**Hand-over note: foldable GPS camera quadcopter**

I visited a consumer brand that sells gadgets under its own name and has them made under contract. They want a foldable GPS camera quadcopter for beginners: families and teenagers who film outings and leave bigger drones at home. They plan 100,000 a year. It is a cheap product and cost matters in every piece, but it must look tidy on a shelf.

What they need:

- Take-off mass under 250 g, the limit below which many countries ask less of the pilot.
- Folded, propellers included, it fits their pouch: 185 x 135 x 100 mm inside.
- About 16 minutes of hovering on a charge.
- Thrust of at least one and a half times its weight on a half-empty battery, for a light breeze.
- A 1080p picture, sent to a phone over 5 GHz Wi-Fi. The pilot aims the camera from level to straight down. Their range has a two-lens camera face; only one lens has to work.
- It returns by satellite positioning, and holds still low down where satellites fail.
- It notices obstacles ahead, behind and on both sides.
- Lights at the front show pairing, satellite lock and a low battery.
- The user changes the battery outdoors without tools, and charges it from a USB-C lead.
- An open arm survives 15 N at its end, whichever way a child pushes.
- It stands level on a table, open or folded, with the camera clear of the surface.

It flies outdoors in dry weather. Their existing 2.4 GHz handset must control it.

The maker is a plastics toy factory. It has no two-colour moulding, and its line assembles by hand with screwdrivers, so nothing may need fine adjustment. Motors, cameras and radio modules can be bought in.

## Design

## What 250 g and 16 minutes ask of the rotors

I budget 225 g, or 0.55 N per rotor in hover. Hovering power falls as the propeller grows. With 138 mm propellers the four discs cover 0.060 m², and the ideal power is 2.2^1.5 / √(2 × 1.2 × 0.060) = 8.6 W. Propellers of 100 mm would need 38% more and miss the flight time. With real blades, motors and electronics I estimate 25 W.

One 3.7 V, 2.2 Ah pouch cell holds 8.1 Wh and weighs 43 g. Four fifths of that at 25 W lasts 15.6 minutes. Two cells in series would halve the current, but they need balancing and a charger that steps USB's 5 V up. One cell needs only a step-down charger. The price is current: about 7 A in hover and 21 A in bursts.

## Folding into the pouch

The motors stand 160 mm apart fore and aft, which leaves 22 mm between discs. The arms fold about vertical pivots, the front pair rearward and the rear pair forward. At one height the beams would have to lie side by side, with one pair about 13 mm farther out on each side, and the craft with its blades would be 138 to 146 mm wide against the pouch's 135. So the rear arms sit 23.4 mm lower and fold underneath. The user folds them first.

A rigid propeller also fails. Lying fore and aft on a folded front arm, it would bring the length to about 223 mm. Each rotor therefore has two blades on free pivots 10 mm apart. Spinning throws them straight, and in the pouch they lie back along the arm. Folded, the craft measures about 165 x 120 x 88 mm.

## Arms that a child will push

Each arm is an ABS channel with a cover screwed on below, and the motor wires run inside. Its root is 11 mm wide and 5.9 mm deep with 2 mm walls; the beam beyond has 1.3 mm walls. Pushed past open, the longer front arm sees 15 N × 92 mm = 1.4 N m. Over a section modulus of about 95 mm³ that is 15 MPa, against roughly 40 MPa at yield. Up or down, the root has only about 37 mm³ without help from its cover, and 15 N on the pod's rim, 103 mm out, gives some 42 MPa, which is over yield. That is the weak direction, and the root must be made deeper.

The arm's eye turns on a hollow 6 mm post and is trapped between the body shells with 0.2 mm of play. A screw inside the post closes the shells, so four of the six closing screws also make the hinges. At the rear stop 15 N becomes about 230 N, so a solid block backs the wall there.

An acetal bridge spring clicks into a notch at each end of the travel. Its leaf tapers from 1.3 to 0.8 mm so that it bends evenly. I estimate 0.06 N m of hold; the motor's peak reaction is 0.011 N m.

## Motors and blades

A bought 1503 outrunner of 4,000 rpm/V drives each rotor directly. Hover needs an estimated 5.7 mN m at 6,200 rpm; the motor is rated at 7 and peaks at 11. On a cell at 3.7 V it should reach 8,250 rpm, and thrust grows with the square: (8,250 / 6,200)² = 1.77 times the weight. The shaft runs in two 2 x 5 x 1.5 mm bearings.

The blades are glass-filled nylon, moulded in two hands for the two directions. Their trailing edges are 0.3 mm thick, with a taper only 1.4 mm long so that the mould fills. A cold-headed shoulder screw seats on the bell and leaves the blade 0.2 mm of end play.

## A camera that only tilts

A three-axis gimbal would steady the picture, but two more motors cost mass and money. I tilt only. A 2 g servo lies inside the head, and its shaft is keyed into the fixed left trunnion. Taking 16 g at 10 mm from the axis, the head needs 1.6 mN m; the servo is rated at 10. The leads leave through the hollow right trunnion. Travel is 100 degrees, from 10 up to straight down. The lower window completes the two-lens face and has no lens behind it, so the box must not promise two cameras.

## Seeing obstacles over the propellers

Sensors spread around the flanks would compete with arms and battery for room, and each would need its own lead. I put four infrared emitters in a small turret, 76 mm above the ground and about 20 mm above the front blades. They pulse in turn, so one receiver on top serves all four directions. A downward camera in the belly holds position when satellites fail, and the satellite receiver lies inside the nose with its aerial facing the sky.

## A battery that a fingertip frees

The pack slides in from the tail on rails. A moulded tongue latches it, and a 17 mm recess lets a fingertip lift the tongue and draw the pack. It ends against a ribbed wall, not against its contacts, and clipped top corners let it in one way up only. Bursts reach 21 A and the pack's fuse is rated at 25 A, so a 20 A connector could overheat beside the lithium cell. Plug and socket are therefore a 30 A pair, with blades 4.5 mm tall where the 20 A size has 3 mm. The USB-C socket, charger, fuse and cell guard sit inside, so a spare charges on its own.

## Moulds for 100,000 a year

At this volume every housing piece is injection moulded. Body walls are 1.4 mm, with draft on ribs and bosses. ABS is cheap, tough and takes tapping screws. Most moulds are plain two-plate ones, and slides appear mainly where a hole faces sideways. Without two-colour moulding, the black fascia, smoke-tinted polycarbonate eyes and windows are separate pieces. Lamps behind the front eyes give the status signals.

## Wires and closing up

One board carries the flight controller, the 2.4 GHz receiver and all four motor bridges. It stands on a tray above the battery. Three wires per motor leave the arm beside its post, make a slack loop and pass a comb that keeps pull off the solder. The Wi-Fi aerial lies low in the tail, away from the 2.4 GHz aerial above the board.

Belly modules go in first, then arms, springs, camera, fascia, tray and board. The turret's lead is long enough to plug in while the upper shell is held over the body. Six screws from below close it, and blades and battery follow. A blade changes with one screw; a motor means opening the body and unsoldering three wires.

## Check against the brief

- Under 250 g: not shown yet. The 225 g is a budget; the pieces must be added up and a first set weighed.
- Pouch: met, about 165 x 120 x 88 mm in 185 x 135 x 100.
- Hover: 15.6 minutes calculated, no margin; to be tested.
- Thrust: 1.77 times the weight estimated; to be tested.
- Camera aim: met, 10 degrees up to straight down.
- 1080p and 5 GHz Wi-Fi: met by the bought modules; picture quality to be tested.
- Two-lens face: met, with two windows. Front lights: fitted, but the tinted eyes pass only a third of their light; to be tested in daylight.
- Satellite return and low hold: to be tested; the 12 mm aerial is small.
- Obstacles: all four sides covered, to be tested, in bright sun too. The side beams' lower edges meet the front discs, so firmware must ignore the blades.
- Battery change and USB-C: met; about 8 N lifts the latch, and the pack has its own socket.
- 15 N on an arm: past open, the arm's root holds by calculation, but the posts and stops are to be tested; towards folding, the arm gives way, but a front arm's leg can then strike an open rear arm, to be tested; up and down it fails by calculation, so the deeper root comes first and is then to be tested.
- Standing level: met, as belly feet and front legs end at one height, open or folded. The camera clears the table by 3 mm at its lowest, which is little on grass.
- Handset: to be tested with the brand's own, whose radio protocol I must ask for.
- Cost: not costed; parts and moulds must be priced before release.
- Hand assembly: nothing needs adjusting, but wires are soldered and the battery case is welded, so the factory must say whether it can do both.

Other weak spots: the servo has no slip clutch, so a hand that forces the camera can strip its gears; one must be added. The open motors take in sand. They stay open because air through the bells cools the windings, and the leaflet tells the pilot to take off from firm, clean ground.

design.py (build123d, millimetres) builds the pieces and their assembly, and ends with product, the parts list, where each made piece names the folder of its shop programs. Its other words: bodies: what moves as one, the first standing still; joins: how the copies of a body hold; joints: a tree, each at 0 in the pose drawn; stops: copies that meet at the end of a range; cables: drawn only; order: each copy with the way it comes from, and how far; show: about six seconds of the product at work; bends: pressed aside as the other moves; limbs: a latch, tab or flap that bends as part of its piece; yearly: how many are made in a year; spec: the ratings, loads, sizes and flows of such a product; drives: what moves each axis; tools: tool points with their payload; balances: it walks, flies, swims or balances. Part 1 of 3:

FILE: design.py
"""Folding camera quadcopter with an obstacle-sensing turret. The nose points to -y, its left side to +x."""
import math
from functools import cache

from build123d import *


CUT, KEEP = Mode.SUBTRACT, Mode.INTERSECT
SIDES = (1, -1)
UP, DOWN, FORWARD, BACK = (0, 0, 1), (0, 0, -1), (0, -1, 0), (0, 1, 0)
SHELL, WALL, THIN = 1.4, 1.2, 1.0  # the body; housings; pods and trim
DRAFT, SHUT_OFF = math.tan(math.radians(0.7)), math.tan(math.radians(3.5))  # bosses, ribs and bores; notches in a rim
RIB = 1.2  # at the tip
PLAY, END_PLAY = 0.15, 0.2  # a side, between mouldings; along a pivot
SCREW, PILOT, CLEAR, BOSS, WELL = 1.7, 1.35, 2.0, 3.5, 3.6  # body screws
SMALL_SCREW, SMALL_PILOT, SMALL_CLEAR, SMALL_BOSS, SMALL_WELL = 1.4, 1.1, 1.7, 3.0, 3.1  # arm and camera screws
SCREW_LENGTH, LONG_SCREW_LENGTH, PILOT_DEPTH = 5, 8, 4.8

# Body: heights
BELLY_Z, TAIL_SEAM_Z, SEAM_Z = 8, 20.1, 36.1
SEAM_STEP_Y = 31  # behind it the upper shell comes down to the rear knuckles
SHELF_Z = SEAM_Z - SHELL

# Upper skin: the spine (y, z), the creases from it outward (y, x, z, how far it is rounded), and the rim (y, x)
SPINE = [(-80, 51.6), (-77, 52.8), (-66, 56), (-52, 57), (-25, 57.2), (9, 55.5), (30, 52.6), (45, 49.3), (52, 46.8), (64, 39)]
CREASES = [
    [(-80, 12, 51.4, 3), (-66, 15, 55.8, 3), (-45, 18, 56.5, 2), (-26, 18.2, 56, 1), (-8, 16, 55.7, 1.5), (8, 13.5, 55, 2), (24, 11.5, 53.2, 1.5), (32, 11, 52, 1), (45, 11, 49.2, 1), (52, 11, 46.7, 1), (64, 11, 39, 1)],
    [(-80, 16, 51.2, 3), (-66, 20, 55.6, 3), (-45, 22, 56.3, 2), (-24, 21.5, 57, 1.2), (-10, 20.4, 56.8, 1), (-4, 19.6, 53.6, 1.2), (24, 17, 51.2, 1.2), (30, 16, 53.6, 4), (48, 15.8, 55.2, 8), (64, 15.8, 54.5, 8)],
    [(-80, 22, 50.6, 1.4), (-66, 26.2, 55.2, 1.4), (-45, 29, 56, 1.4), (-24, 32, 55.8, 1.2), (-10, 23.8, 55.4, 1), (-4, 22.4, 50, 2), (24, 20.8, 47.4, 2), (30, 23, 52, 4), (48, 24, 55.4, 8), (64, 24, 55, 8)],
    [(-80, 29, 47, 1.6), (-66, 32, 52, 1.6), (-45, 33.6, 52.5, 1.6), (-25, 35, 52, 1.6), (-11, 25.4, 46.5, 1.4), (0, 24.4, 45, 1.2), (24, 24.2, 43, 1.2), (32, 25.6, 44.5, 2), (48, 27.1, 46.5, 4), (64, 27.1, 46.5, 4)],
]
RIM = [(-80, 31.5), (-62, 34), (-45, 35.3), (-25, 36), (-11, 26.2), (0, 25), (25, 25), (33, 26.3), (48, 27.4), (64, 27.4)]
SKIN_STEP, SKIRT_FLARE, RIM_BLEND = 2, 0.5, 3
NOSE_Y, TAIL_Y = -77, 61
NOSE = [(16.6, NOSE_Y, 4), (45, -54.6, 0)]  # corners of plans are (x, y, radius)
TAIL = [(45, 30, 0), (20, TAIL_Y, 3)]
NOSE_Z, NOSE_RAKE, TAIL_RAKE = 50, 0.04, 0.19
NOSE_GROOVE, GROOVE_W, GROOVE_DEPTH = [(20, -66.4, 4), (29.5, -58.6, 4), (40, -56, 0)], 0.5, 0.25
SHOULDER_SCOOP = [(-21.5, 50.5, 0.5), (-12, 47.5, 0.5), (-12, 54, 0.5), (-20.5, 53.6, 0.5)]  # (y, z)
BROW = [(11, 53.7, 0), (17, 51.5, 2), (20.8, 47.8, 2), (28, 39.5, 0), (28, 60, 0), (11, 60, 0)]  # (x, z): the waist's facets run on into each rear hump
BROW_Y, BROW_FACE = 22, Plane((17, 32.6, 53.5), z_dir=(-0.15, 1, -0.6))
VENT_W, VENT_FRONT, VENT_FOOT, VENT_BACK, VENT_Z = 33.4, -64, -54.5, -51.5, 53.6
VENTS, VENT_PITCH, VENT_SLOT = 11, 2.9, 1.4  # bars wide enough to fill
PANEL = [(9, 10, 4), (8.5, 54, 1)]
PANEL_PROUD, PANEL_GAP, PANEL_PEGS, PEG = 0.2, 0.4, (18, 42), 2
BUTTON_Y, BUTTON_D, BUTTON_TRAVEL, BUTTON_FLANGE_Z, BUTTON_PLAY = 2, 8, 0.3, 52.95, 0.4
EYE_D, EYE_SPIGOT, EYE_RISE, EYE_RING = 10.4, 8, 2, 13.4
FRONT_EYE_ALONG, FRONT_EYE_Z = 11.4, 45.4
REAR_EYE, REAR_RING, REAR_RING_H = Plane((21.5, 50, 48.5), z_dir=(0.6, 0.72, 0.35)), 12.2, 0.25
KNUCKLE = [(20, 33, 0), (36.8, 33, 3), (38, 41, 5), (28.5, 53, 2), (20, 53, 0)]
KNUCKLE_Z, KNUCKLE_SLOPE = 25.4, 14  # over the pivot

# Lower shell: its flanks and jaws
FLANK_VENT_YS, FLANK_VENT_H = (-3, 12), 4.5
TUB = [(19, -45.5, 4), (25, -38, 6), (25, 46, 5), (18, 56, 4)]
TUB_LEVELS = [(BELLY_Z, 7.5), (17, 0.8), (SEAM_Z, 0)]  # (z, inset)
HAUNCH = [(36.6, 32, 4), (37.8, 41, 5), (27.5, 53, 0), (20, TAIL_Y, 3)]
HAUNCH_LEVELS = [(9.5, 1.6), (11.5, 0.3), (TAIL_SEAM_Z, 0)]
HOOD, HOOD_BACK_Y = [(13, 44.4), (19.5, 37), (31.4, 37)], -57  # roof of the camera bay (x, z)
NOSE_SCREW, NOSE_WELL_Z = (11, -50.5), 46
FASCIA_PEG = (8, -71.5)
FEET, FOOT_D, PAD_D, PAD_H = [(8.2, 44), (8.2, -32)], 7, 6, 1.5  # the front pair carries the folded craft, and keeps the camera off the ground
REAR_STOPS = [(28.6, 49.6), (22.4, 33.8), (29.5, 33.8)]
RAIL_X, PILLAR_X, PILLAR_YS = 15.2, 19.7, (-12, 24)
BELLY_VENTS, BELLY_VENT_PITCH, BELLY_VENT_W, BELLY_VENT_YS = 5, 3.2, 1.6, (5, 27)
SATELLITE_Y, SATELLITE_W, SATELLITE_L, PATCH, PATCH_H = -62, 15, 12.4, 12, 4
FLOW_Y, MODULE, MODULE_H, MODULE_LENS, MODULE_LENS_H = -11, 8.5, 3.2, 6, 2.2
VIDEO_Y, VIDEO_W, VIDEO_L, VIDEO_Z, VIDEO_T = 16, 23, 32, 14.2, 0.8
VIDEO_SCREWS = [(9, VIDEO_Y - 13.5), (-9, VIDEO_Y + 13.5)]
SOCKET_Y, SOCKET_Z, SOCKET_SCREW_X = -23, 22.6, 9
PACK_STOP_X, PACK_STOP_Z = 12.4, 25

# Arms. In an arm's own frame the pivot is the origin, x runs outward, z = 0 is the seam, and it folds toward +y.
ARMS = {
    "front": dict(pivot=(29, -32), seam=37.4, heading=-27, length=98.5, offset=4, fold=114, ridge=3.5, tips=(20.4, 21.3), end=4.6, hand=1),
    "rear": dict(pivot=(30.5, 40), seam=14, heading=-22.5, length=90.5, offset=5.5, fold=111, ridge=1.8, tips=(20.5, 24.5), end=5.2, hand=-1),
}
EYE_R, NECK_HALF, NECK_H, BEAM_HALF, COVER_T = 6.6, 5.5, 5.9, 6.6, 1.1
BEAM_TOP, BEAM_DROP, BEAM_BEVEL, CHEVRON_X = 7.3, 2.3, 1.3, 17
POST_D, HUB_D, SEAT_D, SPIGOT_H = 6, 8.3, 11.4, 0.8
BEAM_WALL, ROOT_WALL, STOP_T = 1.3, 2, 2
WIRE_R, WIRE_SLOT = (HUB_D / 2 + EYE_R - THIN) / 2, (100, 195)
POD_D, POD_H, POD_FLOOR, POD_CUP = 21.4, 6.5, 3.4, 3.8
COVER_SCREWS = (29, -18)  # from the pivot and from the rotor
POD_SCREW, POD_SCREW_Z, POD_RIBS = (-0.9, 1.7), -2.2, [(6.2, 6.2), (-4, 7.8), (-8.6, -1.6)]  # from the rotor, beside the leg; the seat of its head
LEG_TOP, LEG_FOOT = (-0.9, -3.9, 11.4, 7.6), (-2.6, -5, 7.2, 4.6)  # x and y from the rotor with the arm open, width, depth
LEG_BLEND = [(3, 0), (1.4, 0.15), (0.4, 0.4), (-0.9, 0.8)]  # how far under the cup, and how much wider a side
NECK_DIMPLE, DIMPLE_D = (10, -3.5), 1.8  # on the rear arms
DETENT_ANGLE, DETENT_OUT, DETENT_SPAN, DETENT_PEG, DETENT_RING = 198, 9.3, 17, 2.6, 4.3
DETENT_H, DETENT_T, DETENT_NOSE, NOTCH, DETENT_PRELOAD = 5, 1.3, 1.0, 0.45, 0.3
DETENT_END_T, DETENT_BLEND = 0.8, 0.5  # the leaf tapers from its nose to its rings, so that it bends evenly

# Motors and blades
BELL_D, BELL_Z, BELL_TOP, STATOR_D, STATOR_H, STATOR_Z = 18.5, 3.5, 10.1, 15, 3, 4.2
TEETH, MAGNETS, SHAFT, BEARING_D, BEARING_H, MOTOR_TUBE, MOTOR_TUBE_H = 9, 12, 2, 5, 1.5, 6.2, 8.2
BELL_WALL = 0.9  # the steel behind the magnets, which carries their flux
MOTOR_PCD, MOTOR_FOOT_T, MOTOR_SCREW, MOTOR_SCREW_LENGTH = 12, 2, 1.6, 3
BLADE_PIVOT, BELL_POST_D, BELL_POST_H, THREAD_RELIEF = 5, 4.6, 2, 0.8
SHOULDER_D, SHOULDER_L, BLADE_THREAD, BLADE_THREAD_L, BLADE_HEAD_D, BLADE_HEAD_H, BLADE_KEY = 2.8, 3, 2, 3.2, 4.4, 1.4, 1.5
ROOT_D, ROOT_H, ROOT_PARTING, ROOT_SEAT = 7, 4.6, 2.2, SHOULDER_L - END_PLAY
# x from the pivot, leading edge, trailing edge, height of the middle, pitch angle, thickness, thickness of the edges
BLADE = [(1, 2.4, -2.4, 2.2, 0, 1.8, 1), (3.5, 2.9, -2.9, 2.2, 0, 1.8, 1), (7, 5, -4.8, 2.2, 14, 1.6, 0.6), (11, 6.7, -6.9, 2, 18, 1.5, 0.3), (20, 7.4, -9.5, 1.7, 17, 1.4, 0.3),
         (30, 7.6, -10.2, 1.7, 15, 1.35, 0.3), (45, 6.8, -8.7, 1.8, 13, 1.25, 0.3), (55, 5.5, -6.2, 1.9, 11, 1.1, 0.3), (62, 4.1, -3.4, 2, 10, 1, 0.3), (64, 3.2, -2.2, 2, 10, 0.95, 0.3)]
BLADE_SWING = (125.6, 124.7)  # until its trailing or its leading edge meets the other blade
BLADE_NOSE, BLADE_TAIL, FLOW_LAND = 1, 1.4, 0.85  # the round nose and the taper to the trailing edge are this short, so that the mould fills
THICKEST, CHORD_SHARES = 0.32, [(1 - math.cos(math.radians(angle))) / 2 for angle in range(0, 181, 15)]  # shares of the chord, from the nose
CAMBER, BLADE_SECTIONS = 0.04, 28
ROTOR_ANGLES = {("front", 1): -123, ("front", -1): -52, ("rear", 1): -55, ("rear", -1): -130}

# Battery, 3.7 V 2200 mAh
PACK_HALF, PACK_FRONT, PACK_Z, PACK_TOP, PACK_PLAY = 17.5, -19.5, TAIL_SEAM_Z + 0.05, 36.3, 0.3
PACK_KEY, PACK_NOSE = 2.7, 1.5  # the clipped top corners, which let it in one way up only; the lead-in at its nose
PACK_FLOOR, BED_T, DIRECTOR = PACK_Z + WALL, 2, 0.3
CELL_W, CELL_L, CELL_H, CELL_Y, CELL_Z = 31, 58, 11, 27.5, PACK_FLOOR + BED_T
CELL_FRONT, FOAM_W, THERMISTOR_AT = CELL_Y - CELL_L / 2, 25, (10, 30)
LATCH_W, LATCH_T, LATCH_ROOT, LATCH_END, LATCH_BARB, LATCH_LIP, LATCH_LIFT = 26, 1.6, 37.5, TAIL_Y + 0.5, 1.2, 3.5, 4.2
FINGER_W, FINGER_Y = 17, 47.2  # the recess in the tail under the latch, open below and behind
GUARD_Y, GUARD_L, GUARD_W, GUARD_T = -10.4, 15, 32, 1
PLUG_W, PLUG_L, PLUG_H, CONTACT_X, CONTACT_L = 12, 6.5, 6.5, 2.5, 4.5
USB_W, USB_L, USB_H, USB_MOUTH = 8.94, 6.8, 3.16, 17.2  # USB type C receptacle
CHARGE_LAMP = (14.4, 6.2)  # on the protection board, beside the receptacle
DECK = SOCKET_Z + GUARD_T  # on which the plug and its socket stand

# Boards
TRAY_Z, TRAY_HALF, TRAY_TAIL, TRAY_YS = 36.5, 22.6, 20.9, (-23.6, 46)
COMB_Y, COMB_X, COMB_Z, COMB_SLOT, COMB_PITCH = -22.5, 19, 44.6, 0.9, 2.6  # slots that grip the motor wires
BOARD_Z, BOARD_T = 39.5, 1.0
BOARD = [(22, -20, 2), (22, 28, 2), (17.5, 32, 1), (17.5, 46, 2)]
BOARD_HOLE = 2.2
BOARD_HOLES = [(s * PILLAR_X, y) for s in SIDES for y in PILLAR_YS]
SWITCH_W, SWITCH_H, PLUNGER_D, PLUNGER_H = 6, 3.5, 3.5, 3.5

# Turret
TURRET_Y, TURRET_SEAT_Z = -24.5, 56
TURRET_FOOT = [(13.8, -47.8, 13.5), (15.6, -7, 8)]
TURRET_FOOT_LEVELS = [(TURRET_SEAT_Z, 0), (59.3, 0.15), (64.3, 4)]
TURRET_NECK_D, TURRET_Z, TURRET_SEAM_Z, TURRET_TOP = 19, 67.5, 73, 84
TURRET_HALF, TURRET_L, TURRET_R = 12.7, 28.5, 4.6
EAR_OUT, EAR_L, EAR_Z, EAR_TOP, SENSOR_Z = 4.4, 12, 71.5, 79.6, 76.3
FACE_W, FACE_H, FACE_R, FACE_PEG_X = 23, 14.2, 3.6, 7
STUD_D, STUD_H, RECEIVER_D, RECEIVER_Z = 5.6, 1.6, 3, 83.5
EMITTER_D, EMITTER_L, EMITTER_REACH = 3, 5.3, 6.6  # from its bent legs to its tip
EMITTER_LEGS, RECEIVER_LEGS = [(-1.27, 0), (1.27, 0)], [(1.27 * k, 0) for k in (-1, 0, 1)]  # 0.1 and 0.05 inch pitch
TURRET_SCREWS = [(4.2, 4.4), (-4.2, -4.4)]
TURRET_FOOT_SCREWS = [(0, -38.5), (2.5, -13.2)]
TURRET_LEAD, LEAD_SLOT, TURRET_WAY, TURRET_WAY_D = (-2.8, 2.4), (8.6, 3.4), (-2, -21), 10  # they pass the plug, 8 x 2.8
TURRET_BOARD_Z, TURRET_BOARD_W, TURRET_BOARD_L, TURRET_BOARD_T = 70.2, 21, 24, 0.8
EMITTERS = [(0, -6, 0), (9, 0, 90), (0, 6, 180), (-9, 0, 270)]  # x, y, turned from looking ahead
LENS_D, LENS_SPIGOT, LENS_RISE, WINDOW_D, WINDOW_SPIGOT, WINDOW_RISE = 6, 4.4, 1.5, 4.4, 3, 1.1

# Camera. In its own frame the tilt axis is x, and it looks along -y.
TILT_Y, TILT_Z, TILT_UP, TILT_RANGE = -72, 26.8, 10, 100
CAMERA_FACE_Y, CAMERA_SEAM_Y, CAMERA_BACK_Y = -12.5, -8.2, 9.5
CAMERA_FACE = [(10.2, -20, 2.6), (10.5, -9, 12), (13, 3.5, 6), (12.6, 7.2, 3)]
CAMERA_WAIST = [(12, -21.4, 3.6), (14.5, -9, 12), (14.7, 3.5, 6), (14.5, 10, 4.5)]
CAMERA_BACK = [(12.4, -12, 3.6), (14, -7, 12), (14.2, 2, 6), (14, 8.5, 4.5)]
CAMERA_LENS_ZS, CAMERA_RING_D = (0, -12.6), 9.6  # only the upper window has a camera behind it
COLLAR_D, COLLAR_X, TRUNNION_D = 16, 18.4, 6
DRUM_D, DRUM_X, DRUM_W, DRUM_CAP_D = 19.4, 18.7, 7.5, 12.6
BRACKET_BACK_Y, BRACKET_W, BRACKET_SCREW_YS, BRACKET_LEAD_Y = -46.5, 7, (-53.6, -48.6), -60.2
BRACKET_X = DRUM_X + BRACKET_W / 2
SERVO_XS, SERVO_T, SERVO_ZS, SERVO_NOSE, SERVO_SHAFT, SERVO_FLAT, SERVO_TIP = (-7, 10), 8, (-11, 3.6), 1.5, 3, 1.1, 13
CRADLE_Y, CRADLE_STOP_ZS = -2, (-4.2, -9)
CAMERA_SCREWS, CAMERA_SCREW_Y, CAMERA_BOARD_L = [(-9.3, 3.9), (7, -16)], -10.2, 20


# Shapes that many pieces use

def outline(corners, inset=0.0, at=Plane.XY):
    """A closed wire through corners (x, y, radius), counter-clockwise, drawn in by inset."""
    spots, ends = [Vector(c[0], c[1]) for c in corners], []
    for k, corner in enumerate(corners):
        a, b = (spots[k] - spots[k - 1]).normalized(), (spots[(k + 1) % len(spots)] - spots[k]).normalized()
        turn = math.atan2(a.cross(b).Z, a.dot(b))
        inward = Vector(-a.Y - b.Y, a.X + b.X).normalized()
        tip = spots[k] + inward * (inset / math.cos(turn / 2))
        r = max(corner[2] - math.copysign(1, turn) * inset, 0.2) if corner[2] else 0
        back = r * abs(math.tan(turn / 2))
        ends.append((tip - a * back, tip + inward * math.copysign(r / math.cos(turn / 2) - r, turn), tip + b * back))
    edges = []
    for (start, middle, end), following in zip(ends, ends[1:] + ends[:1]):
        if (end - start).length > 1e-5:
            edges.append(Edge.make_three_point_arc(start, middle, end))
        if (following[0] - end).length > 1e-5:
            edges.append(Edge.make_line(end, following[0]))
    return at * Wire(edges)


def whole(half):
    """Both sides of a plan that is given for +x."""
    return [*half, *((-c[0], *c[1:]) for c in reversed(half))]


def oblong(x0, x1, y0, y1, r=0):
    return [(x0, y0, r), (x1, y0, r), (x1, y1, r), (x0, y1, r)]


def tapered(corners, *levels, at=Plane.XY):
    """A plan drawn through levels (height, inset)."""
    return Solid.make_loft([outline(corners, inset, at.offset(z)) for z, inset in levels], ruled=True)


def slab(corners, z0, z1, inset=0.0, at=Plane.XY):
    return Solid.extrude(Face(outline(corners, inset, at.offset(z0))), at.z_dir * (z1 - z0))


def drafted(corners, tip, root, inset=0.0, at=Plane.XY, lean=DRAFT):
    """A plan that has its size at the tip and grows toward its root."""
    return tapered(corners, (tip, inset), (root, inset - lean * abs(root - tip)), at=at)


def block(x0, x1, y0, y1, z0, z1):
    return Solid.make_box(x1 - x0, y1 - y0, z1 - z0, Plane((x0, y0, z0)))


def turned(profile, spot=(0, 0), at=Plane.XY):
    """A body of revolution through (diameter, height) steps, standing at spot."""
    points = [(0, 0, profile[0][1]), *((d / 2, 0, z) for d, z in profile), (0, 0, profile[-1][1])]
    return at * Pos(*spot) * Solid.revolve(Face(Wire.make_polygon(points)), 360, Axis.Z)


def pin(spot, d, z0, z1, at=Plane.XY):
    return turned([(d, z0), (d, z1)], spot, at)


def boss(spot, d, tip, root, at=Plane.XY):
    return turned([(d, tip), (d + 2 * DRAFT * abs(root - tip), root)], spot, at)


def peg(spot, d, tip, root, at=Plane.XY):
    """A short locating pin with a lead-in."""
    return turned([(d - 0.6, tip), (d, tip + math.copysign(0.3, root - tip)), (d, root)], spot, at)


def rib(a, b, tip, root, t=RIB, at=Plane.XY):
    run = Vector(*b) - Vector(*a)
    return at * Pos(*a) * Rot(Z=math.degrees(math.atan2(run.Y, run.X))) * drafted(oblong(0, run.length, -t / 2, t / 2), tip, root)


def pair(shape):
    return [shape, shape.mirror(Plane.YZ)]


def polar(r, angle):
    return r * math.cos(math.radians(angle)), r * math.sin(math.radians(angle))


def along(rows, s):
    """The values at s on a smooth curve through rows (s, ...), which never overshoots them."""
    k = max(0, min(sum(r[0] <= s for r in rows) - 1, len(rows) - 2))
    step = rows[k + 1][0] - rows[k][0]
    t, values = (s - rows[k][0]) / step, []
    for i in range(1, len(rows[0])):
        rates = [(b[i] - a[i]) / (b[0] - a[0]) for a, b in zip(rows, rows[1:])]
        slopes = [rates[0], *(2 * p * q / (p + q) if p * q > 0 else 0 for p, q in zip(rates, rates[1:])), rates[-1]]
        values.append((1 + 2 * t) * (1 - t) ** 2 * rows[k][i] + t * (1 - t) ** 2 * step * slopes[k] + t * t * (3 - 2 * t) * rows[k + 1][i] + t * t * (t - 1) * step * slopes[k + 1])
    return values


ACROSS = Plane.YZ  # plans in (y, z), drawn along x
AHEAD = Plane.XZ  # plans in (x, z), drawn along -y


# Body

def skin_points(y):
    rim = along(RIM, y)[0]
    return [Vector(0, along(SPINE, y)[0]), *(Vector(*along(c, y)[:2]) for c in CREASES), Vector(rim, SEAM_Z), Vector(rim + SKIRT_FLARE, TAIL_SEAM_Z - 2)]


def skin_section(y, depth):
    """The upper skin across the body at y, so far under the outside."""
    points, before, after = skin_points(y), skin_points(y - 1), skin_points(y + 1)
    normals = [Vector(a.Y - b.Y, b.X - a.X).normalized() for a, b in zip(points, points[1:])]
    for k, (m, n) in enumerate(zip([Vector(0, 1), *normals], [Vector(0, 1), *normals[1:], normals[-1]])):
        out = (m + n).normalized()
        points[k] -= out * (depth / out.dot(n) * math.hypot(1, out.dot(after[k] - before[k]) / 2))
    toward = lambda p, q, blend: p + (q - p) * (blend / ((q - p).length + 2.2 * blend))
    corners = [(toward(p, a, blend), p, toward(p, b, blend)) for a, p, b, blend in zip(points, points[1:], points[2:], [*(along(c, y)[2] for c in CREASES), RIM_BLEND])]
    foot, edges = Vector(points[-1].X, points[-1].Y - depth), []
    for s in SIDES:
        place = lambda p: Vector(s * p.X, y, p.Y)
        for corner, following in zip(corners, [c[0] for c in corners[1:]] + [foot]):
            edges += [Edge.make_bezier(*map(place, corner)), Edge.make_line(place(corner[2]), place(following))]
    edge = corners[0][0]
    edges.append(Edge.make_bezier((-edge.X, y, edge.Y), (0, y, 2 * points[0].Y - edge.Y), (edge.X, y, edge.Y)))
    return Wire([Edge.make_line((foot.X, y, foot.Y), (-foot.X, y, foot.Y)), *edges])


@cache
def skin(depth):
    return Solid.make_loft([skin_section(y, depth) for y in range(SPINE[0][0], SPINE[-1][0] + 1, SKIN_STEP)])


def nose_plan(inset, z0=SHELF_Z, z1=60):
    return slab(whole([*NOSE, (NOSE[-1][0], 0, 0)]), z0, z1, inset)


def upper_plan(depth):
    """What trims the upper skin at the nose and the raked tail. The room under the skin is open at the nose."""
    sections = []
    for z in (14, 60):
        nose, tail = NOSE_RAKE * (z - NOSE_Z) - 4 * bool(depth), TAIL_RAKE * (z - TAIL_SEAM_Z)
        sections.append(outline(whole([*((x, y + nose, r) for x, y, r in NOSE), *((x, y - tail, r) for x, y, r in TAIL)]), depth, Plane.XY.offset(z)))
    return Solid.make_loft(sections, ruled=True)


def upper_body(depth):
    """The outside of the upper shell, or the room under it."""
    body = skin(depth) & upper_plan(depth)
    brow = slab(BROW, -BROW_Y - 16, -BROW_Y, -depth, AHEAD).cut(pin((0, 0), 80, depth, 30, BROW_FACE))
    body = body.cut(*pair(pin((0, 0), 60, -depth, 20, REAR_EYE)), *pair(brow))
    top = Plane((*ARMS["rear"]["pivot"], KNUCKLE_Z)).rotated((0, KNUCKLE_SLOPE, 0))
    knuckle = tapered([(x - 2 * depth * (x == KNUCKLE[0][0]), y, r) for x, y, r in KNUCKLE], (18.5, depth), (32, depth + 0.7)).cut(pin((0, 0), 60, -depth, 20, top))
    return body.fuse(*pair(knuckle))


def back_band(plan, inset, high, low):
    """A plan on the back of the body, between two depths under the spine."""
    ys = range(4, 60, 4)
    curve = lambda depth: [Vector(-15, y, along(SPINE, y)[0] - depth * math.hypot(1, along(SPINE, y + 0.5)[0] - along(SPINE, y - 0.5)[0])) for y in ys]
    top, bottom = curve(high), curve(low)
    side = Face(Wire([Edge.make_spline(top), Edge.make_line(top[-1], bottom[-1]), Edge.make_spline(bottom), Edge.make_line(bottom[0], top[0])]))
    return Solid.extrude(side, (30, 0, 0)) & slab(whole(plan), 35, 62, inset)


def vent_scoop(depth):
    top = along(SPINE, VENT_FRONT)[0]
    profile = [(VENT_FRONT - 3, top + 0.7, 0), (VENT_FOOT, VENT_Z, 0), (VENT_BACK + 0.7, 58, 0), (VENT_FRONT - 3, 58, 0)]
    return slab(profile, -VENT_W / 2 - depth, VENT_W / 2 + depth, -depth, ACROSS)


def front_eye_plane():
    a, b = (Vector(x, y) for x, y, _ in NOSE)
    run = (b - a).normalized()
    return Plane(a + run * FRONT_EYE_ALONG + Vector(0, 0, FRONT_EYE_Z), x_dir=run, z_dir=(run.Y, -run.X, 0)).offset(-0.1)


def eye_hole(at, way, reach=1):
    """It takes an eye's spigot, and runs the way that the mould draws."""
    run = Vector(way) / Vector(way).dot(at.z_dir)
    slant, depth, r = run - at.z_dir, SHELL + 0.3, EYE_SPIGOT / 2 + 0.1
    mouth = Plane(at.origin - run * depth, x_dir=slant, z_dir=at.z_dir)
    return Solid.extrude(Face(outline(oblong(-r, r + THIN * slant.length, -r, r, r), at=mouth)), run * (depth + reach))


def hinge_spot(kind, r, angle, beside=0):
    """A spot near the left hinge; angles count the way that the arm folds."""
    (x, y), (u, v), (p, q) = ARMS[kind]["pivot"], polar(r, angle), polar(beside, angle + 90)
    return x + u + p, y + ARMS[kind]["hand"] * (v + q)


def detent_pegs(kind):
    return [hinge_spot(kind, DETENT_OUT, DETENT_ANGLE, s * DETENT_SPAN / 2) for s in SIDES]


def detent_top(kind):
    return ARMS[kind]["seam"] + 0.2 + DETENT_H


def arm_sweep(kind, z0, z1):
    """The room that the left arm's root sweeps; its two ends are the arm's stops."""
    arm, reach = ARMS[kind], 26
    turn = lambda x, y, angle, r=0: (*hinge_spot(kind, x, arm["heading"] + angle, y), r)
    outer, inner, gap = -arm["offset"] - NECK_HALF - 0.03, -arm["offset"] + NECK_HALF + 0.03, EYE_R + 0.3
    outer_x, inner_x = (EYE_R + 0.03 + outer * math.sin(math.radians(65))) / -math.cos(math.radians(65)), EYE_R * math.sqrt(2) - inner + 0.03
    corners = [turn(0, 0, 0), turn(*polar(EYE_R + 0.03, 245), 0), turn(outer_x, outer, 0), turn(reach, outer, 0), turn(reach * 1.4, 0, arm["fold"] / 2),
               turn(reach, inner, arm["fold"]), turn(inner_x, inner, arm["fold"], 4), turn(*polar(EYE_R + 0.02, 45), arm["fold"])]
    plan = corners[::arm["hand"]]
    mouth, root = (z0, z1) if kind == "front" else (z1, z0)
    return drafted(plan, root, mouth).fuse(boss(arm["pivot"], 2 * gap + 0.1, root, mouth))


def upper_openings():
    """What is open to the upper shell's rim: the step in the seam, the front arms' notches and the battery's keyed mouth."""
    half, key = PACK_HALF + PACK_PLAY, PACK_KEY + 0.1
    return [
        slab([(-90, 10, 0), (SEAM_STEP_Y + 1.2, 10, 0), (SEAM_STEP_Y, SEAM_Z, 0), (-90, SEAM_Z, 0)], -60, 60, at=ACROSS),
        *pair(arm_sweep("front", SEAM_Z - 1, post_top("front"))),
        slab(whole([(half + DRAFT * (TRAY_Z - key - 10), 10, 0), (half, TRAY_Z - key, 0), (half - key, TRAY_Z, 0)]), -70, -50, at=AHEAD),
    ]


def post_top(kind):
    return ARMS[kind]["seam"] + NECK_H + END_PLAY


def make_upper_shell():
    with BuildPart() as shell:
        add(upper_body(0))
        # The wall is thickened under the recesses
        pads = [vent_scoop(SHELL), slab(whole(TURRET_FOOT), TURRET_SEAT_Z - SHELL, 60, -SHELL - PANEL_GAP), back_band(PANEL, -PANEL_GAP - WALL, -1, THIN - PANEL_PROUD + SHELL)]
        inside = [boss(spot, BOSS, NOSE_WELL_Z, 58) for spot in ((s * NOSE_SCREW[0], NOSE_SCREW[1]) for s in SIDES)]
        for kind, arm in ARMS.items():  # a spigot into each pivot post, and ribs that hold the eye down
            x, y = arm["pivot"]
            top = 58 if kind == "front" else KNUCKLE_Z + 1
            inside += pair(boss((x, y), BOSS + 0.3, post_top(kind) - SPIGOT_H, top).fuse(rib((x, y - 3.8), (x, y + 3.8), post_top(kind), top), rib((x - 3.8, y), (x, y), post_top(kind), top)))
        # Ribs behind the front arms' two stops, webs and a lintel that tie them to the pivot, and a pin that keeps each front detent on its pegs
        front = ARMS["front"]
        outer, inner, folded = -front["offset"] - NECK_HALF - STOP_T / 2 + 0.1, -front["offset"] + NECK_HALF, front["heading"] + front["fold"]
        for ends in ([(r, front["heading"], outer) for r in (6.5, 13)], [(15.8, folded, inner + more) for more in (-1.5, 4.8)]):
            inside += pair(rib(*(hinge_spot("front", *end) for end in ends), SEAM_Z - 1, 58, STOP_T))
        inside += [web for angle, reach in ((-62, 16), (0, 8), (80, 16)) for web in pair(rib(front["pivot"], hinge_spot("front", reach, angle), post_top("front"), 58, STOP_T if angle < 0 else SHELL))]
        inside += pair(rib(*(hinge_spot("front", 4.6, 0, y) for y in (-15, 6)), post_top("front"), 58, STOP_T + 1))
        inside += pair(boss(detent_pegs("front")[0], DETENT_PEG + 0.6, detent_top("front") + 0.5, 58))
        inside.append(boss((0, BUTTON_Y), BUTTON_D + 3.1, BUTTON_FLANGE_Z + BUTTON_PLAY, 57))
        add(upper_body(SHELL).cut(*pads).cut(*inside), mode=CUT)
        add([block(-60, 60, 0, 80, 0, TAIL_SEAM_Z).cut(*pair(pin(ARMS["rear"]["pivot"], 5, 18, 22))), *upper_openings()[::3]], mode=CUT)
        add([notch.cut(pin((s * ARMS["front"]["pivot"][0], ARMS["front"]["pivot"][1]), 5, 42, 45)) for s, notch in zip(SIDES, upper_openings()[1:3])], mode=CUT)
        # The nose cap is one with the shell and its seam a groove
        groove = whole([*NOSE_GROOVE, (NOSE_GROOVE[-1][0], 0, 0)])
        add(slab(groove, SHELF_Z, 60, -GROOVE_W / 2).cut(slab(groove, 30, 61, GROOVE_W / 2), block(-50, 50, -50, 5, 30, 70)).cut(skin(GROOVE_DEPTH)), mode=CUT)
        # A four-cornered scoop in the back of each shoulder
        add([scoop.cut(skin(GROOVE_DEPTH)) for scoop in pair(slab(SHOULDER_SCOOP, 22.5, 40, at=ACROSS))], mode=CUT)
        # Vent row
        add(vent_scoop(0), mode=CUT)
        with Locations((0, (VENT_FOOT + VENT_BACK) / 2 - 0.15, VENT_Z)), GridLocations(VENT_PITCH, 0, VENTS, 1):
            add(drafted(oblong(-VENT_SLOT / 2, VENT_SLOT / 2, -1.1, 1.1), -3, 5), mode=CUT)
        # Seats of the turret, the back panel, the button and the rear eyes
        add([slab(whole(TURRET_FOOT), TURRET_SEAT_Z, 60, -PANEL_GAP), back_band(PANEL, -PANEL_GAP, -3, THIN - PANEL_PROUD + 0.05)], mode=CUT)
        add([pin(spot, CLEAR, 50, 60) for spot in TURRET_FOOT_SCREWS] + [pin(TURRET_WAY, TURRET_WAY_D, 50, 60)], mode=CUT)
        add([pin((0, y), PEG + 0.3, 44, 60) for y in PANEL_PEGS] + [boss((0, BUTTON_Y), BUTTON_D + 0.7, 52, 58)], mode=CUT)
        add(pair(turned([(REAR_RING, -0.2), (REAR_RING, 0), (EYE_D + 0.2, REAR_RING_H)], at=REAR_EYE)))
        add(pair(eye_hole(REAR_EYE, BACK)), mode=CUT)
        # Pilot holes
        for spot, z in ((NOSE_SCREW, NOSE_WELL_Z), *((arm["pivot"], post_top(kind) - SPIGOT_H) for kind, arm in ARMS.items())):
            add(pair(pin(spot, PILOT, z - 1, z + PILOT_DEPTH - 0.2)), mode=CUT)
    return shell.part


def bay_room(lift, y0, y1, z0=SHELF_Z - 1):
    """All that lies under the roof of the camera bay."""
    half = [(HOOD[-1][0], z0, 0), *((x + lift * 0.5 * (k < 2), z + lift, 0) for k, (x, z) in reversed(list(enumerate(HOOD))))]
    lean = [(-y0, z0), (-y0, 50), (-y1 + 0.04 * (50 - z0), 50), (-y1, z0)]
    return slab(whole(half), -y1, -y0, at=AHEAD) & slab([(-y, z, 0) for y, z in reversed(lean)], -50, 50, at=ACROSS)


def lower_body(depth):
    """The outside of the belly and the rear haunches, or the room in them."""
    (z0, i0), (z1, i1), (z2, i2) = TUB_LEVELS
    tub = tapered(whole(TUB), (z0 + depth, i0 + 0.55 * depth), (z1 + 0.3 * depth, i1 + depth), (z2 + depth, i2 + depth * 0.85))
    (z0, i0), (z1, i1), (z2, i2) = HAUNCH_LEVELS
    return tub.fuse(tapered(whole(HAUNCH), (z0 + depth, i0 + 0.55 * depth), (z1 + 0.4 * depth, i1 + depth), (z2 + depth, i2 + depth)))


def shelf_plan():
    side = [Vector(along(RIM, y)[0], y, SHELF_Z) for y in range(-65, 2, 3)]
    other = [Vector(-p.X, p.Y, p.Z) for p in side]
    return Face(Wire([Edge.make_spline(side), Edge.make_line(side[-1], other[-1]), Edge.make_spline(other), Edge.make_line(other[0], side[0])]))


def lower_openings():
    """What is open to the lower shell's rim: the step in the seam, the flank vents and the rear arms' notches."""
    step = slab([(SEAM_STEP_Y + 0.55, TAIL_SEAM_Z, 0), (80, TAIL_SEAM_Z, 0), (80, 50, 0), (SEAM_STEP_Y - 0.85, 50, 0)], -60, 60, at=ACROSS)
    vent = drafted(oblong(22, 28, *FLANK_VENT_YS), SEAM_Z - FLANK_VENT_H, SEAM_Z + 1, lean=SHUT_OFF)
    return [step, *pair(vent), *pair(arm_sweep("rear", ARMS["rear"]["seam"] - COVER_T - 0.3, TAIL_SEAM_Z + 1))]


def finger_recess(depth):
    """The room for a fingertip under the battery's latch, or the wall round it."""
    plan = whole([(FINGER_W / 2, FINGER_Y, FINGER_W / 2 - 0.5), (FINGER_W / 2, TAIL_Y + 5, 0)])
    return drafted(plan, TAIL_SEAM_Z + (not depth), BELLY_Z - 1, -depth)


def make_lower_shell():
    floor = BELLY_Z + SHELL
    with BuildPart() as shell:
        add(lower_body(0))
        # Shelf under the shoulders, and the roof of the camera bay
        add(Solid.extrude(shelf_plan(), (0, 0, SHELL)).cut(block(-60, 60, -4, 10, 30, 40)) & nose_plan(WALL + 0.1, 30))
        add(bay_room(SHELL, NOSE_Y, HOOD_BACK_Y + SHELL, SHELF_Z + 0.5) & nose_plan(0.6, 30))
        add([bay_room(0, NOSE_Y - 1, HOOD_BACK_Y).fuse(block(-40, 40, NOSE_Y, HOOD_BACK_Y - 0.4, 30, HOOD[-1][1] - 0.5)), lower_body(SHELL), *lower_openings()], mode=CUT)
        # Feet
        add([foot for spot in FEET for foot in pair(turned([(FOOT_D - 0.6, PAD_H), (FOOT_D + 0.6, floor - 0.2)], spot))])
        add([room for spot in FEET for room in pair(turned([(FOOT_D - 2.8, PAD_H + WALL), (FOOT_D - 1.6, floor + 1)], spot))], mode=CUT)
        add(finger_recess(SHELL) & lower_body(SHELL / 2))
        add(finger_recess(0), mode=CUT)
        # Battery rails, flush with the sill; the pillars that guide the battery and carry the tray; the detents' pedestals and their webs
        stop_y, pedestal = PACK_FRONT - SHELL / 2 - 0.05, DETENT_PEG + 1.2
        inner = [rib((RAIL_X, stop_y), (RAIL_X, TAIL_Y), TAIL_SEAM_Z, BELLY_Z, SHELL)]
        inner += [drafted(oblong(PILLAR_X - BOSS / 2, 26, y - BOSS / 2 + 0.1, y + BOSS / 2 - 0.1, 1.6), SEAM_Z, BELLY_Z) for y in PILLAR_YS]
        x, y = detent_pegs("front")[1]
        inner += [boss((x, y), pedestal, SEAM_Z, BELLY_Z), rib((x, y), (26, y), SEAM_Z - 0.4, BELLY_Z, SHELL)]
        (back_x, back_y), (fore_x, fore_y), seam = *detent_pegs("rear"), ARMS["rear"]["seam"]
        inner += [boss(spot, pedestal, seam + 0.2, BELLY_Z) for spot in detent_pegs("rear")]
        inner += [rib((back_x, back_y), (back_x + 3, back_y + 3), seam - 0.2, BELLY_Z, pedestal - 0.6), rib((fore_x, fore_y), (RAIL_X, fore_y), seam - 0.2, BELLY_Z, SHELL)]
        # The battery's stop, a buttressed wall, and the gusset of the socket's boss
        inner += [rib((PACK_STOP_X, stop_y), (26, stop_y), PACK_STOP_Z, BELLY_Z, SHELL), rib((RAIL_X, stop_y), (x, y), PACK_STOP_Z - 0.5, BELLY_Z, SHELL)]
        inner.append(rib((SOCKET_SCREW_X, SOCKET_Y - 4.5), (SOCKET_SCREW_X, SOCKET_Y + 8), TAIL_SEAM_Z - 0.7, BELLY_Z, SHELL))
        # Blocks behind the rear arms' two stops
        sweep = lower_openings()[-2]
        inner += [boss(REAR_STOPS[0], 2 * STOP_T, TAIL_SEAM_Z, BELLY_Z).cut(sweep), rib(*REAR_STOPS[1:], TAIL_SEAM_Z, BELLY_Z, STOP_T).cut(sweep)]
        add([half for shape in inner for half in pair(shape & lower_body(SHELL / 2))])
        add([peg_ for y in PILLAR_YS for peg_ in pair(pin((PILLAR_X, y), BOSS - 0.4, SEAM_Z - 0.2, TRAY_Z))])
        for kind, arm in ARMS.items():
            for spot in detent_pegs(kind):
                z = arm["seam"] + 0.2
                add(pair(turned([(pedestal - 0.04, z - 2), (pedestal - 0.1, z), (DETENT_PEG, z), (DETENT_PEG - 0.09, z + DETENT_H - 0.5), (DETENT_PEG - 0.8, z + DETENT_H + 0.3)], spot)))
        # Pivot posts and nose wells: the closing screws sit inside them
        for kind, arm in ARMS.items():
            seat, top, root = arm["seam"] - COVER_T - 0.05, post_top(kind), SHELF_Z + 0.5 if kind == "front" else HAUNCH_LEVELS[0][0] + 0.5
            add(pair(turned([(SEAT_D, root), (SEAT_D, seat), (POST_D, seat), (POST_D - 0.15, top - 0.3), (POST_D - 0.6, top)], arm["pivot"])))
            add(pair(turned([(WELL + 0.25, root - 1), (WELL, top - SPIGOT_H - WALL), (CLEAR, top - SPIGOT_H - WALL), (CLEAR, top - SPIGOT_H), (BOSS + 0.5, top - SPIGOT_H), (BOSS + 0.55, top + 1)], arm["pivot"])), mode=CUT)
        add(pair(boss(ARMS["rear"]["pivot"], SEAT_D - 3, ARMS["rear"]["seam"] - COVER_T - SHELL, BELLY_Z + 1)), mode=CUT)
        add(pair(boss(NOSE_SCREW, WELL + 2 * WALL, NOSE_WELL_Z, SHELF_Z + 0.5)))
        add(pair(boss(NOSE_SCREW, WELL, NOSE_WELL_Z - WALL, SHELF_Z - 1).fuse(pin(NOSE_SCREW, CLEAR, SEAM_Z, 50))), mode=CUT)
        add(pair(peg(FASCIA_PEG, PEG, HOOD[0][1] + SHELL + 2.4, HOOD[0][1] + 0.5)))
        # Bosses for the video module and the battery socket, and the frame of the downward camera
        stands = [*((spot, VIDEO_Z) for spot in VIDEO_SCREWS), *(((s * SOCKET_SCREW_X, SOCKET_Y), SOCKET_Z) for s in SIDES)]
        add([boss(spot, BOSS, z, floor - 0.5) for spot, z in stands])
        add([pin(spot, PILOT, z - PILOT_DEPTH, z + 1) for spot, z in [*stands, *((spot, TRAY_Z) for spot in BOARD_HOLES)]], mode=CUT)
        with BuildSketch(Plane.XY.offset(floor - 0.2)), Locations((0, FLOW_Y)):
            Rectangle(MODULE + 0.3 + 2 * SHELL, MODULE + 0.3 + 2 * SHELL)
            Rectangle(MODULE + 0.3, MODULE + 0.3, mode=CUT)
        extrude(amount=3)
        add(pin((0, FLOW_Y), MODULE_LENS - 1.6, BELLY_Z - 1, floor + 1), mode=CUT)
        with BuildSketch(Plane.XY.offset(BELLY_Z)), Locations((0, sum(BELLY_VENT_YS) / 2)), GridLocations(BELLY_VENT_PITCH, 0, BELLY_VENTS, 1):
            SlotOverall(BELLY_VENT_YS[1] - BELLY_VENT_YS[0], BELLY_VENT_W, rotation=90)
        extrude(amount=SHELL, mode=CUT)
        # Screws of the camera brackets, and a slot over the right one's that passes the camera's two plugs
        add([pin((s * BRACKET_X, y), CLEAR, SHELF_Z - 1, SEAM_Z + 1) for s in SIDES for y in BRACKET_SCREW_YS], mode=CUT)
        with BuildSketch(Plane.XY.offset(SEAM_Z)), Locations((-BRACKET_X, BRACKET_LEAD_Y - 0.4)):
            RectangleRounded(3.4, 6, 0.8)
        extrude(amount=3, mode=CUT)
    return shell.part


def make_fascia():
    roof = HOOD[0][1] + SHELL + 0.05
    with BuildPart() as fascia:
        add(nose_plan(0.1).cut(nose_plan(0.1 + WALL, 30, 62), block(-50, 50, -58, 10, 30, 62)) & skin(SHELL + 0.15))
        add(pair(turned([(EYE_RING - 1, -0.5), (EYE_RING, 0), (EYE_RING - 1.2, 0.6), (EYE_D + 1.5, 0.6), (EYE_D + 1, 0)], at=front_eye_plane())))
        add(pair(eye_hole(front_eye_plane(), FORWARD, 0.3)), mode=CUT)
        add(bay_room(SHELL + 0.05, NOSE_Y - 5, -50).fuse(block(-40, 40, NOSE_Y, -50, 30, HOOD[-1][1] + SHELL + 0.05)), mode=CUT)
        # Two tabs hook over pegs between the shells
        x, y = FASCIA_PEG
        add(pair(drafted(oblong(x - 2.3, x + 2.3, roof + 0.1, roof + 0.1 + WALL), -y - 2.4, -NOSE_Y - 1, at=AHEAD)))
        add(pair(pin(FASCIA_PEG, PEG + 0.1, roof - 1, roof + 2)), mode=CUT)
    return fascia.part


def make_back_panel():
    with BuildPart() as panel:
        add(back_band(PANEL, 0, -PANEL_PROUD, THIN - PANEL_PROUD))
        add([peg((0, y), PEG, along(SPINE, y)[0] - 3.4, along(SPINE, y)[0] - 0.3) for y in PANEL_PEGS])
    return panel.part


def domed_lens(d, spigot, rise, hollow=0.0):
    """A lens whose shoulder lies on z = 0, with a spigot behind it."""
    with BuildPart() as lens:
        with BuildSketch(Plane.XZ):
            with BuildLine():
                Polyline((0, rise), (0, -THIN), (spigot / 2 - 0.25, -THIN), (spigot / 2, -0.7), (spigot / 2, 0), (d / 2, 0), (d / 2, 0.5))
                TangentArc((0, rise), (d / 2, 0.5), tangent=(1, 0))
            make_face()
        revolve(axis=Axis.Z)
        if hollow:
            add(turned([(hollow, -THIN), (hollow - 0.3, 0.2), (hollow / 3, rise - 1.25)]), mode=CUT)
    return lens.part


def make_eye():
    return domed_lens(EYE_D, EYE_SPIGOT, EYE_RISE, EYE_SPIGOT - 2.4)


def make_camera_window():
    """Flat on both sides, so that it leaves the module's focus alone."""
    with BuildPart() as window:
        add(turned([(LENS_SPIGOT - 0.5, -0.8), (LENS_SPIGOT, -0.55), (LENS_SPIGOT, 0), (LENS_D, 0), (LENS_D, 0.5), (LENS_D - 0.8, 0.7)]))
    return window.part


def make_turret_lens():
    return domed_lens(LENS_D, LENS_SPIGOT, LENS_RISE)


def make_turret_window():
    return domed_lens(WINDOW_D, WINDOW_SPIGOT, WINDOW_RISE)


PLUNGER_TOP = BOARD_Z + BOARD_T + SWITCH_H + PLUNGER_H


def make_power_button():
    top, flange = along(SPINE, BUTTON_Y)[0], BUTTON_FLANGE_Z
    with BuildPart() as button:
        add(turned([(BUTTON_D - 2.2, PLUNGER_TOP - 2), (BUTTON_D - 2, flange - THIN), (BUTTON_D + 2, flange - THIN), (BUTTON_D + 2, flange), (BUTTON_D, flange), (BUTTON_D - 0.1, top - 0.2), (BUTTON_D - 0.8, top + 0.1)]))
        add(turned([(PLUNGER_D + 0.4, PLUNGER_TOP - 2), (PLUNGER_D - 0.07, PLUNGER_TOP - 1.6), (PLUNGER_D - 0.07, PLUNGER_TOP), (PLUNGER_D - 0.6, PLUNGER_TOP), (PLUNGER_D - 0.8, top - WALL)]), mode=CUT)
    return button.part


def make_detent_spring():
    """A bridge that is shut in on two pegs; its nose, on the x axis, clicks into the notches of an arm's eye."""
    nose = EYE_R - NOTCH + DETENT_NOSE - DETENT_PRELOAD  # drawn unbent, and so into its notch
    back, end = nose + 0.55 + DETENT_T, (DETENT_SPAN - DETENT_PEG) / 2 - 0.2
    half = [(back, end), (back - DETENT_END_T, end), (back - DETENT_T, DETENT_NOSE)]
    with BuildPart() as spring:
        with BuildSketch() as plan:
            Polygon(*half, *((x, -y) for x, y in reversed(half)), align=None)
            with Locations((nose + 0.3, 0)):
                SlotCenterToCenter(0.6, 2 * DETENT_NOSE)
            with Locations([(DETENT_OUT + 0.04, s * DETENT_SPAN / 2) for s in SIDES]):
                Circle(DETENT_RING / 2)
                Circle(DETENT_PEG / 2 + 0.04, mode=CUT)
            fillet([corner for corner in plan.vertices() if corner.X > nose + 0.5 and 0 < abs(corner.Y) < end], DETENT_BLEND)
        extrude(amount=DETENT_H)
    return spring.part

def comb_slots(kind):
    """Where the left motor's three wires are gripped."""
    return [(x, COMB_Y) if kind == "front" else (COMB_X, y + COMB_PITCH * (k - 2)) for k, (x, y) in enumerate(MOTOR_PADS[kind, 1])]


def make_board_tray():
    """The roof of the battery bay, on which the main board stands"""
    with BuildPart() as tray:
        add(slab(whole([(PACK_HALF, TRAY_YS[0], 1), (TRAY_HALF, -18, 2), (TRAY_HALF, 28, 2), (TRAY_TAIL, 32, 1), (TRAY_TAIL, TRAY_YS[1], 1)]), TRAY_Z, TRAY_Z + THIN))
        add(slab([(TRAY_YS[1] - 3, TRAY_Z - 0.2, 0), (TRAY_YS[1] + 0.1, TRAY_Z - 0.2, 0), (TRAY_YS[1] + 0.1, TRAY_Z + 0.42, 0)], -25, 25, at=ACROSS), mode=CUT)  # leads the battery in
        # Combs that take the pull of the motor wires off their solder, and legs that keep the rear detents on their pegs
        for kind in ARMS:
            slots = [Vector(*spot) for spot in comb_slots(kind)]
            run = (slots[-1] - slots[0]).normalized()
            comb = rib(tuple(slots[0] - run * 1.8), tuple(slots[-1] + run * 1.8), COMB_Z + 1.6, TRAY_Z + 0.5)
            across = Vector(-run.Y, run.X) * 2
            add(pair(comb.cut(*(rib(tuple(at - across), tuple(at + across), COMB_Z - 0.5, COMB_Z + 2, COMB_SLOT) for at in slots))))
        x, y = detent_pegs("rear")[1]
        add(pair(boss((x + 0.4, y), PEG + 0.4, detent_top("rear") + 0.5, TRAY_Z + 0.5)))
        add([boss(spot, CLEAR + 2 * THIN, BOARD_Z, TRAY_Z + 0.5) for spot in BOARD_HOLES])
        add([rib((s * 16, -10), (s * 16, 26), TRAY_Z + 1.8, TRAY_Z + 0.5, THIN) for s in SIDES])
        add([pin(spot, CLEAR, TRAY_Z, BOARD_Z) for spot in BOARD_HOLES], mode=CUT)
        with BuildSketch(Plane.XY.offset(TRAY_Z)), Locations((0, sum(TRAY_YS) / 2)), GridLocations(9.5, 11.5, 3, 5):
            Circle(3)
        extrude(amount=THIN, mode=CUT)
    return tray.part


# Battery

def pack_body(depth):
    plan = lambda inset, back, z: outline(whole([(PACK_HALF, PACK_FRONT, 2), (PACK_HALF, TAIL_Y + 0.5 - back, 2)]), inset + depth, Plane.XY.offset(z))
    body = Solid.make_loft([plan(0, 0, PACK_FLOOR - depth), plan(0.2, 0.6, PACK_TOP - 6 - 0.2 * depth), plan(0.35, 3.2, PACK_TOP - depth)], ruled=True)
    key, nose = Plane((PACK_HALF - PACK_KEY, 0, PACK_TOP), z_dir=(1, 0, 1)), Plane((0, PACK_FRONT, PACK_TOP - PACK_NOSE), z_dir=(0, -1, 2))
    return body.cut(*pair(pin((0, 0), 200, -depth, 20, key)), pin((0, 0), 60, -depth, 20, nose))


def pack_notches():
    """For the plug, the charging socket with its lamp, and the latch."""
    socket = drafted(oblong(PACK_HALF - 3, PACK_HALF + 3, GUARD_Y - USB_W / 2, GUARD_Y + USB_W / 2), DECK + USB_H + PLAY, PACK_Z, -PLAY, lean=SHUT_OFF)
    lamp = drafted(oblong(PACK_HALF - 2.8, PACK_HALF + 2.8, GUARD_Y, GUARD_Y + CHARGE_LAMP[1] + 0.5), DECK + 1.2, PACK_Z + 0.2, lean=SHUT_OFF)
    return [drafted(oblong(-PLUG_W / 2, PLUG_W / 2, PACK_FRONT - 3, PACK_FRONT + 3), DECK + PLUG_H + PLAY, PACK_Z, -PLAY, lean=SHUT_OFF), socket.fuse(lamp),
            drafted(oblong(-LATCH_W / 2, LATCH_W / 2, TAIL_Y - 3, TAIL_Y + 3), PACK_FLOOR + 2.5, PACK_Z, -0.5, lean=SHUT_OFF)]


def make_battery_case():
    with BuildPart() as case:
        add(pack_body(0))
        add([pack_body(WALL), *pack_notches()], mode=CUT)
    return case.part


def make_battery_floor():
    catch, tongue, plan = TAIL_Y - SHELL - 0.25, PACK_Z + LATCH_T, whole([(PACK_HALF, PACK_FRONT, 2), (PACK_HALF, TAIL_Y + 0.5, 2)])
    with BuildPart() as floor:
        add(slab(plan, PACK_Z, PACK_FLOOR))
        # The weld's energy director: a ridge under the middle of the case's rim, drawn before it melts
        outer, inner = (tapered(plan, (PACK_FLOOR, WALL / 2 - s * DIRECTOR), (PACK_FLOOR + DIRECTOR, WALL / 2 - s * 0.03)) for s in SIDES)
        add(outer.cut(inner, *pack_notches()))
        add(slab([(PACK_FRONT - 0.1, PACK_Z - 0.2, 0), (PACK_FRONT + 2, PACK_Z - 0.2, 0), (PACK_FRONT - 0.1, PACK_Z + 0.5, 0)], -20, 20, at=ACROSS), mode=CUT)  # rides up onto the sill
        # Lips that locate the case for welding, and rests for the protection board
        add(pair(block(PACK_HALF - 2 * WALL, PACK_HALF - WALL - 0.05, CELL_FRONT + 1.5, TAIL_Y - 3.2, PACK_FLOOR, PACK_FLOOR + WALL)))
        add(pair(block(7, 7 + 2 * THIN, PACK_FRONT + WALL + 0.5, CELL_FRONT - 2.5, PACK_FLOOR, SOCKET_Z)))
        add(rib((-GUARD_W / 2, CELL_FRONT - 0.65), (GUARD_W / 2, CELL_FRONT - 0.65), DECK + USB_H + 0.3, PACK_FLOOR - 0.2, THIN))  # keeps the board off the pouch
        # Latch: a tongue with two ramped barbs. A fingertip in the recess lifts it with about 8 N, and draws the pack by the lip
        add(slab([(LATCH_ROOT - 2, PACK_FLOOR, 0), (LATCH_END, PACK_FLOOR, 0), (LATCH_END, tongue, 0), (LATCH_ROOT - 0.5, tongue, 0)], -LATCH_W / 2, LATCH_W / 2, at=ACROSS))
        add(pair(slab(oblong(LATCH_W / 2, LATCH_W / 2 + WALL, LATCH_ROOT, LATCH_END + 2, 0.55), PACK_Z - 1, CELL_Z)), mode=CUT)
        barb = [(catch - 3, PACK_Z, 0), (catch - 0.5, PACK_Z - LATCH_BARB, 0), (catch, PACK_Z - LATCH_BARB, 0), (catch, PACK_Z, 0)]
        add(pair(slab(barb, FINGER_W / 2 + SHELL + 0.5, LATCH_W / 2, at=ACROSS)))
        add(drafted(oblong(-FINGER_W / 2 + 1, FINGER_W / 2 - 1, LATCH_END - SHELL - 0.1, LATCH_END - 0.1, 0.5), PACK_Z - LATCH_LIP, PACK_Z))
    return floor.part


# Arms and blades

def root_plan(kind):
    """The eye and the cranked neck."""
    offset, normals = ARMS[kind]["offset"], (45, 135, 190, 245)
    outer, inner = -offset - NECK_HALF, -offset + NECK_HALF
    eye = [(*polar(EYE_R / math.cos(math.radians(b - a) / 2), (a + b) / 2), EYE_R) for a, b in zip(normals, normals[1:])]
    crank = (EYE_R + outer * math.sin(math.radians(65))) / -math.cos(math.radians(65))
    return [*eye, (crank, outer, 8), (COVER_SCREWS[0] - 3, outer, 0), (COVER_SCREWS[0] - 3, inner, 0), (EYE_R * math.sqrt(2) - inner, inner, 4)]


def beam_half(kind, x):
    arm = ARMS[kind]
    return BEAM_HALF + (arm["end"] - BEAM_HALF) * max(x - COVER_SCREWS[0], 0) / (arm["length"] - 9 - COVER_SCREWS[0])


def beam(kind, depth):
    """The tapering channel, with a bevel along its inner edge; or the room in it."""
    arm, sections = ARMS[kind], []
    for x in (CHEVRON_X - 1 + 7 * bool(depth), COVER_SCREWS[0], arm["length"] - 5):
        half, share = beam_half(kind, x), max(x - COVER_SCREWS[0], 0) / (arm["length"] - 5 - COVER_SCREWS[0])
        top = BEAM_TOP + (POD_H - 0.3 - BEAM_TOP) * share
        corners = [(-half, -4 - 2 * depth, 0), (half, -4 - 2 * depth, 0), (half, 0, 0), (half - 0.2, top - BEAM_BEVEL, 0.7), (arm["ridge"] * half / BEAM_HALF, top, 2), (0.2 - half, top, 0.7), (-half, 0, 0)]
        sections.append(outline([(y - arm["offset"], z, r) for y, z, r in corners], depth, ACROSS.offset(x)))
    return Solid.make_loft(sections, ruled=True)


def pod_spot(kind):
    return ARMS[kind]["length"], -ARMS[kind]["offset"]


def cover_screw_spots(kind):
    return [(COVER_SCREWS[0], -ARMS[kind]["offset"]), (ARMS[kind]["length"] + COVER_SCREWS[1], -ARMS[kind]["offset"])]


def pod_screw_spot(kind):
    x, y = pod_spot(kind)
    return x + POD_SCREW[0], y + POD_SCREW[1]


def pod_blend(kind):
    """The webs that run from the beam into the pod."""
    x, y = pod_spot(kind)
    half = beam_half(kind, x - 18) - 0.5
    return [(x - 19, y - half, 0), (x - 11.5, y - half - 0.6, 9), (x - 5, y - 8.9, 0), (x - 5, y + 8.9, 0), (x - 11.5, y + half + 0.6, 9), (x - 19, y + half, 0)]


def wire_mouth(kind):
    x, y = pod_spot(kind)
    return drafted(oblong(x - 13, x - 5.5, y - 2.2, y + 2.2), POD_H - 2, -6)


def arm_room(kind):
    """The wires' way from the pod to the eye."""
    x, y = pod_spot(kind)
    channel = beam(kind, BEAM_WALL).cut(turned([(POD_D - 0.3, -9), (POD_D, 9)], (x, y)), drafted(oblong(0, CHEVRON_X + 6.3, -20, 20), -9, 9))
    neck = tapered(root_plan(kind), (-6, ROOT_WALL), (0, ROOT_WALL), (NECK_H - SHELL, ROOT_WALL + 0.1))
    eye = turned([(2 * (EYE_R - THIN), -6), (2 * (EYE_R - THIN), 0), (2 * (EYE_R - THIN) - 0.14, NECK_H - THIN)])
    return neck.fuse(eye, channel, wire_mouth(kind), turned([(POD_D - 2.2, -6), (POD_D - 2.2, 0), (POD_D - 2.3, POD_FLOOR - WALL)], (x, y)))
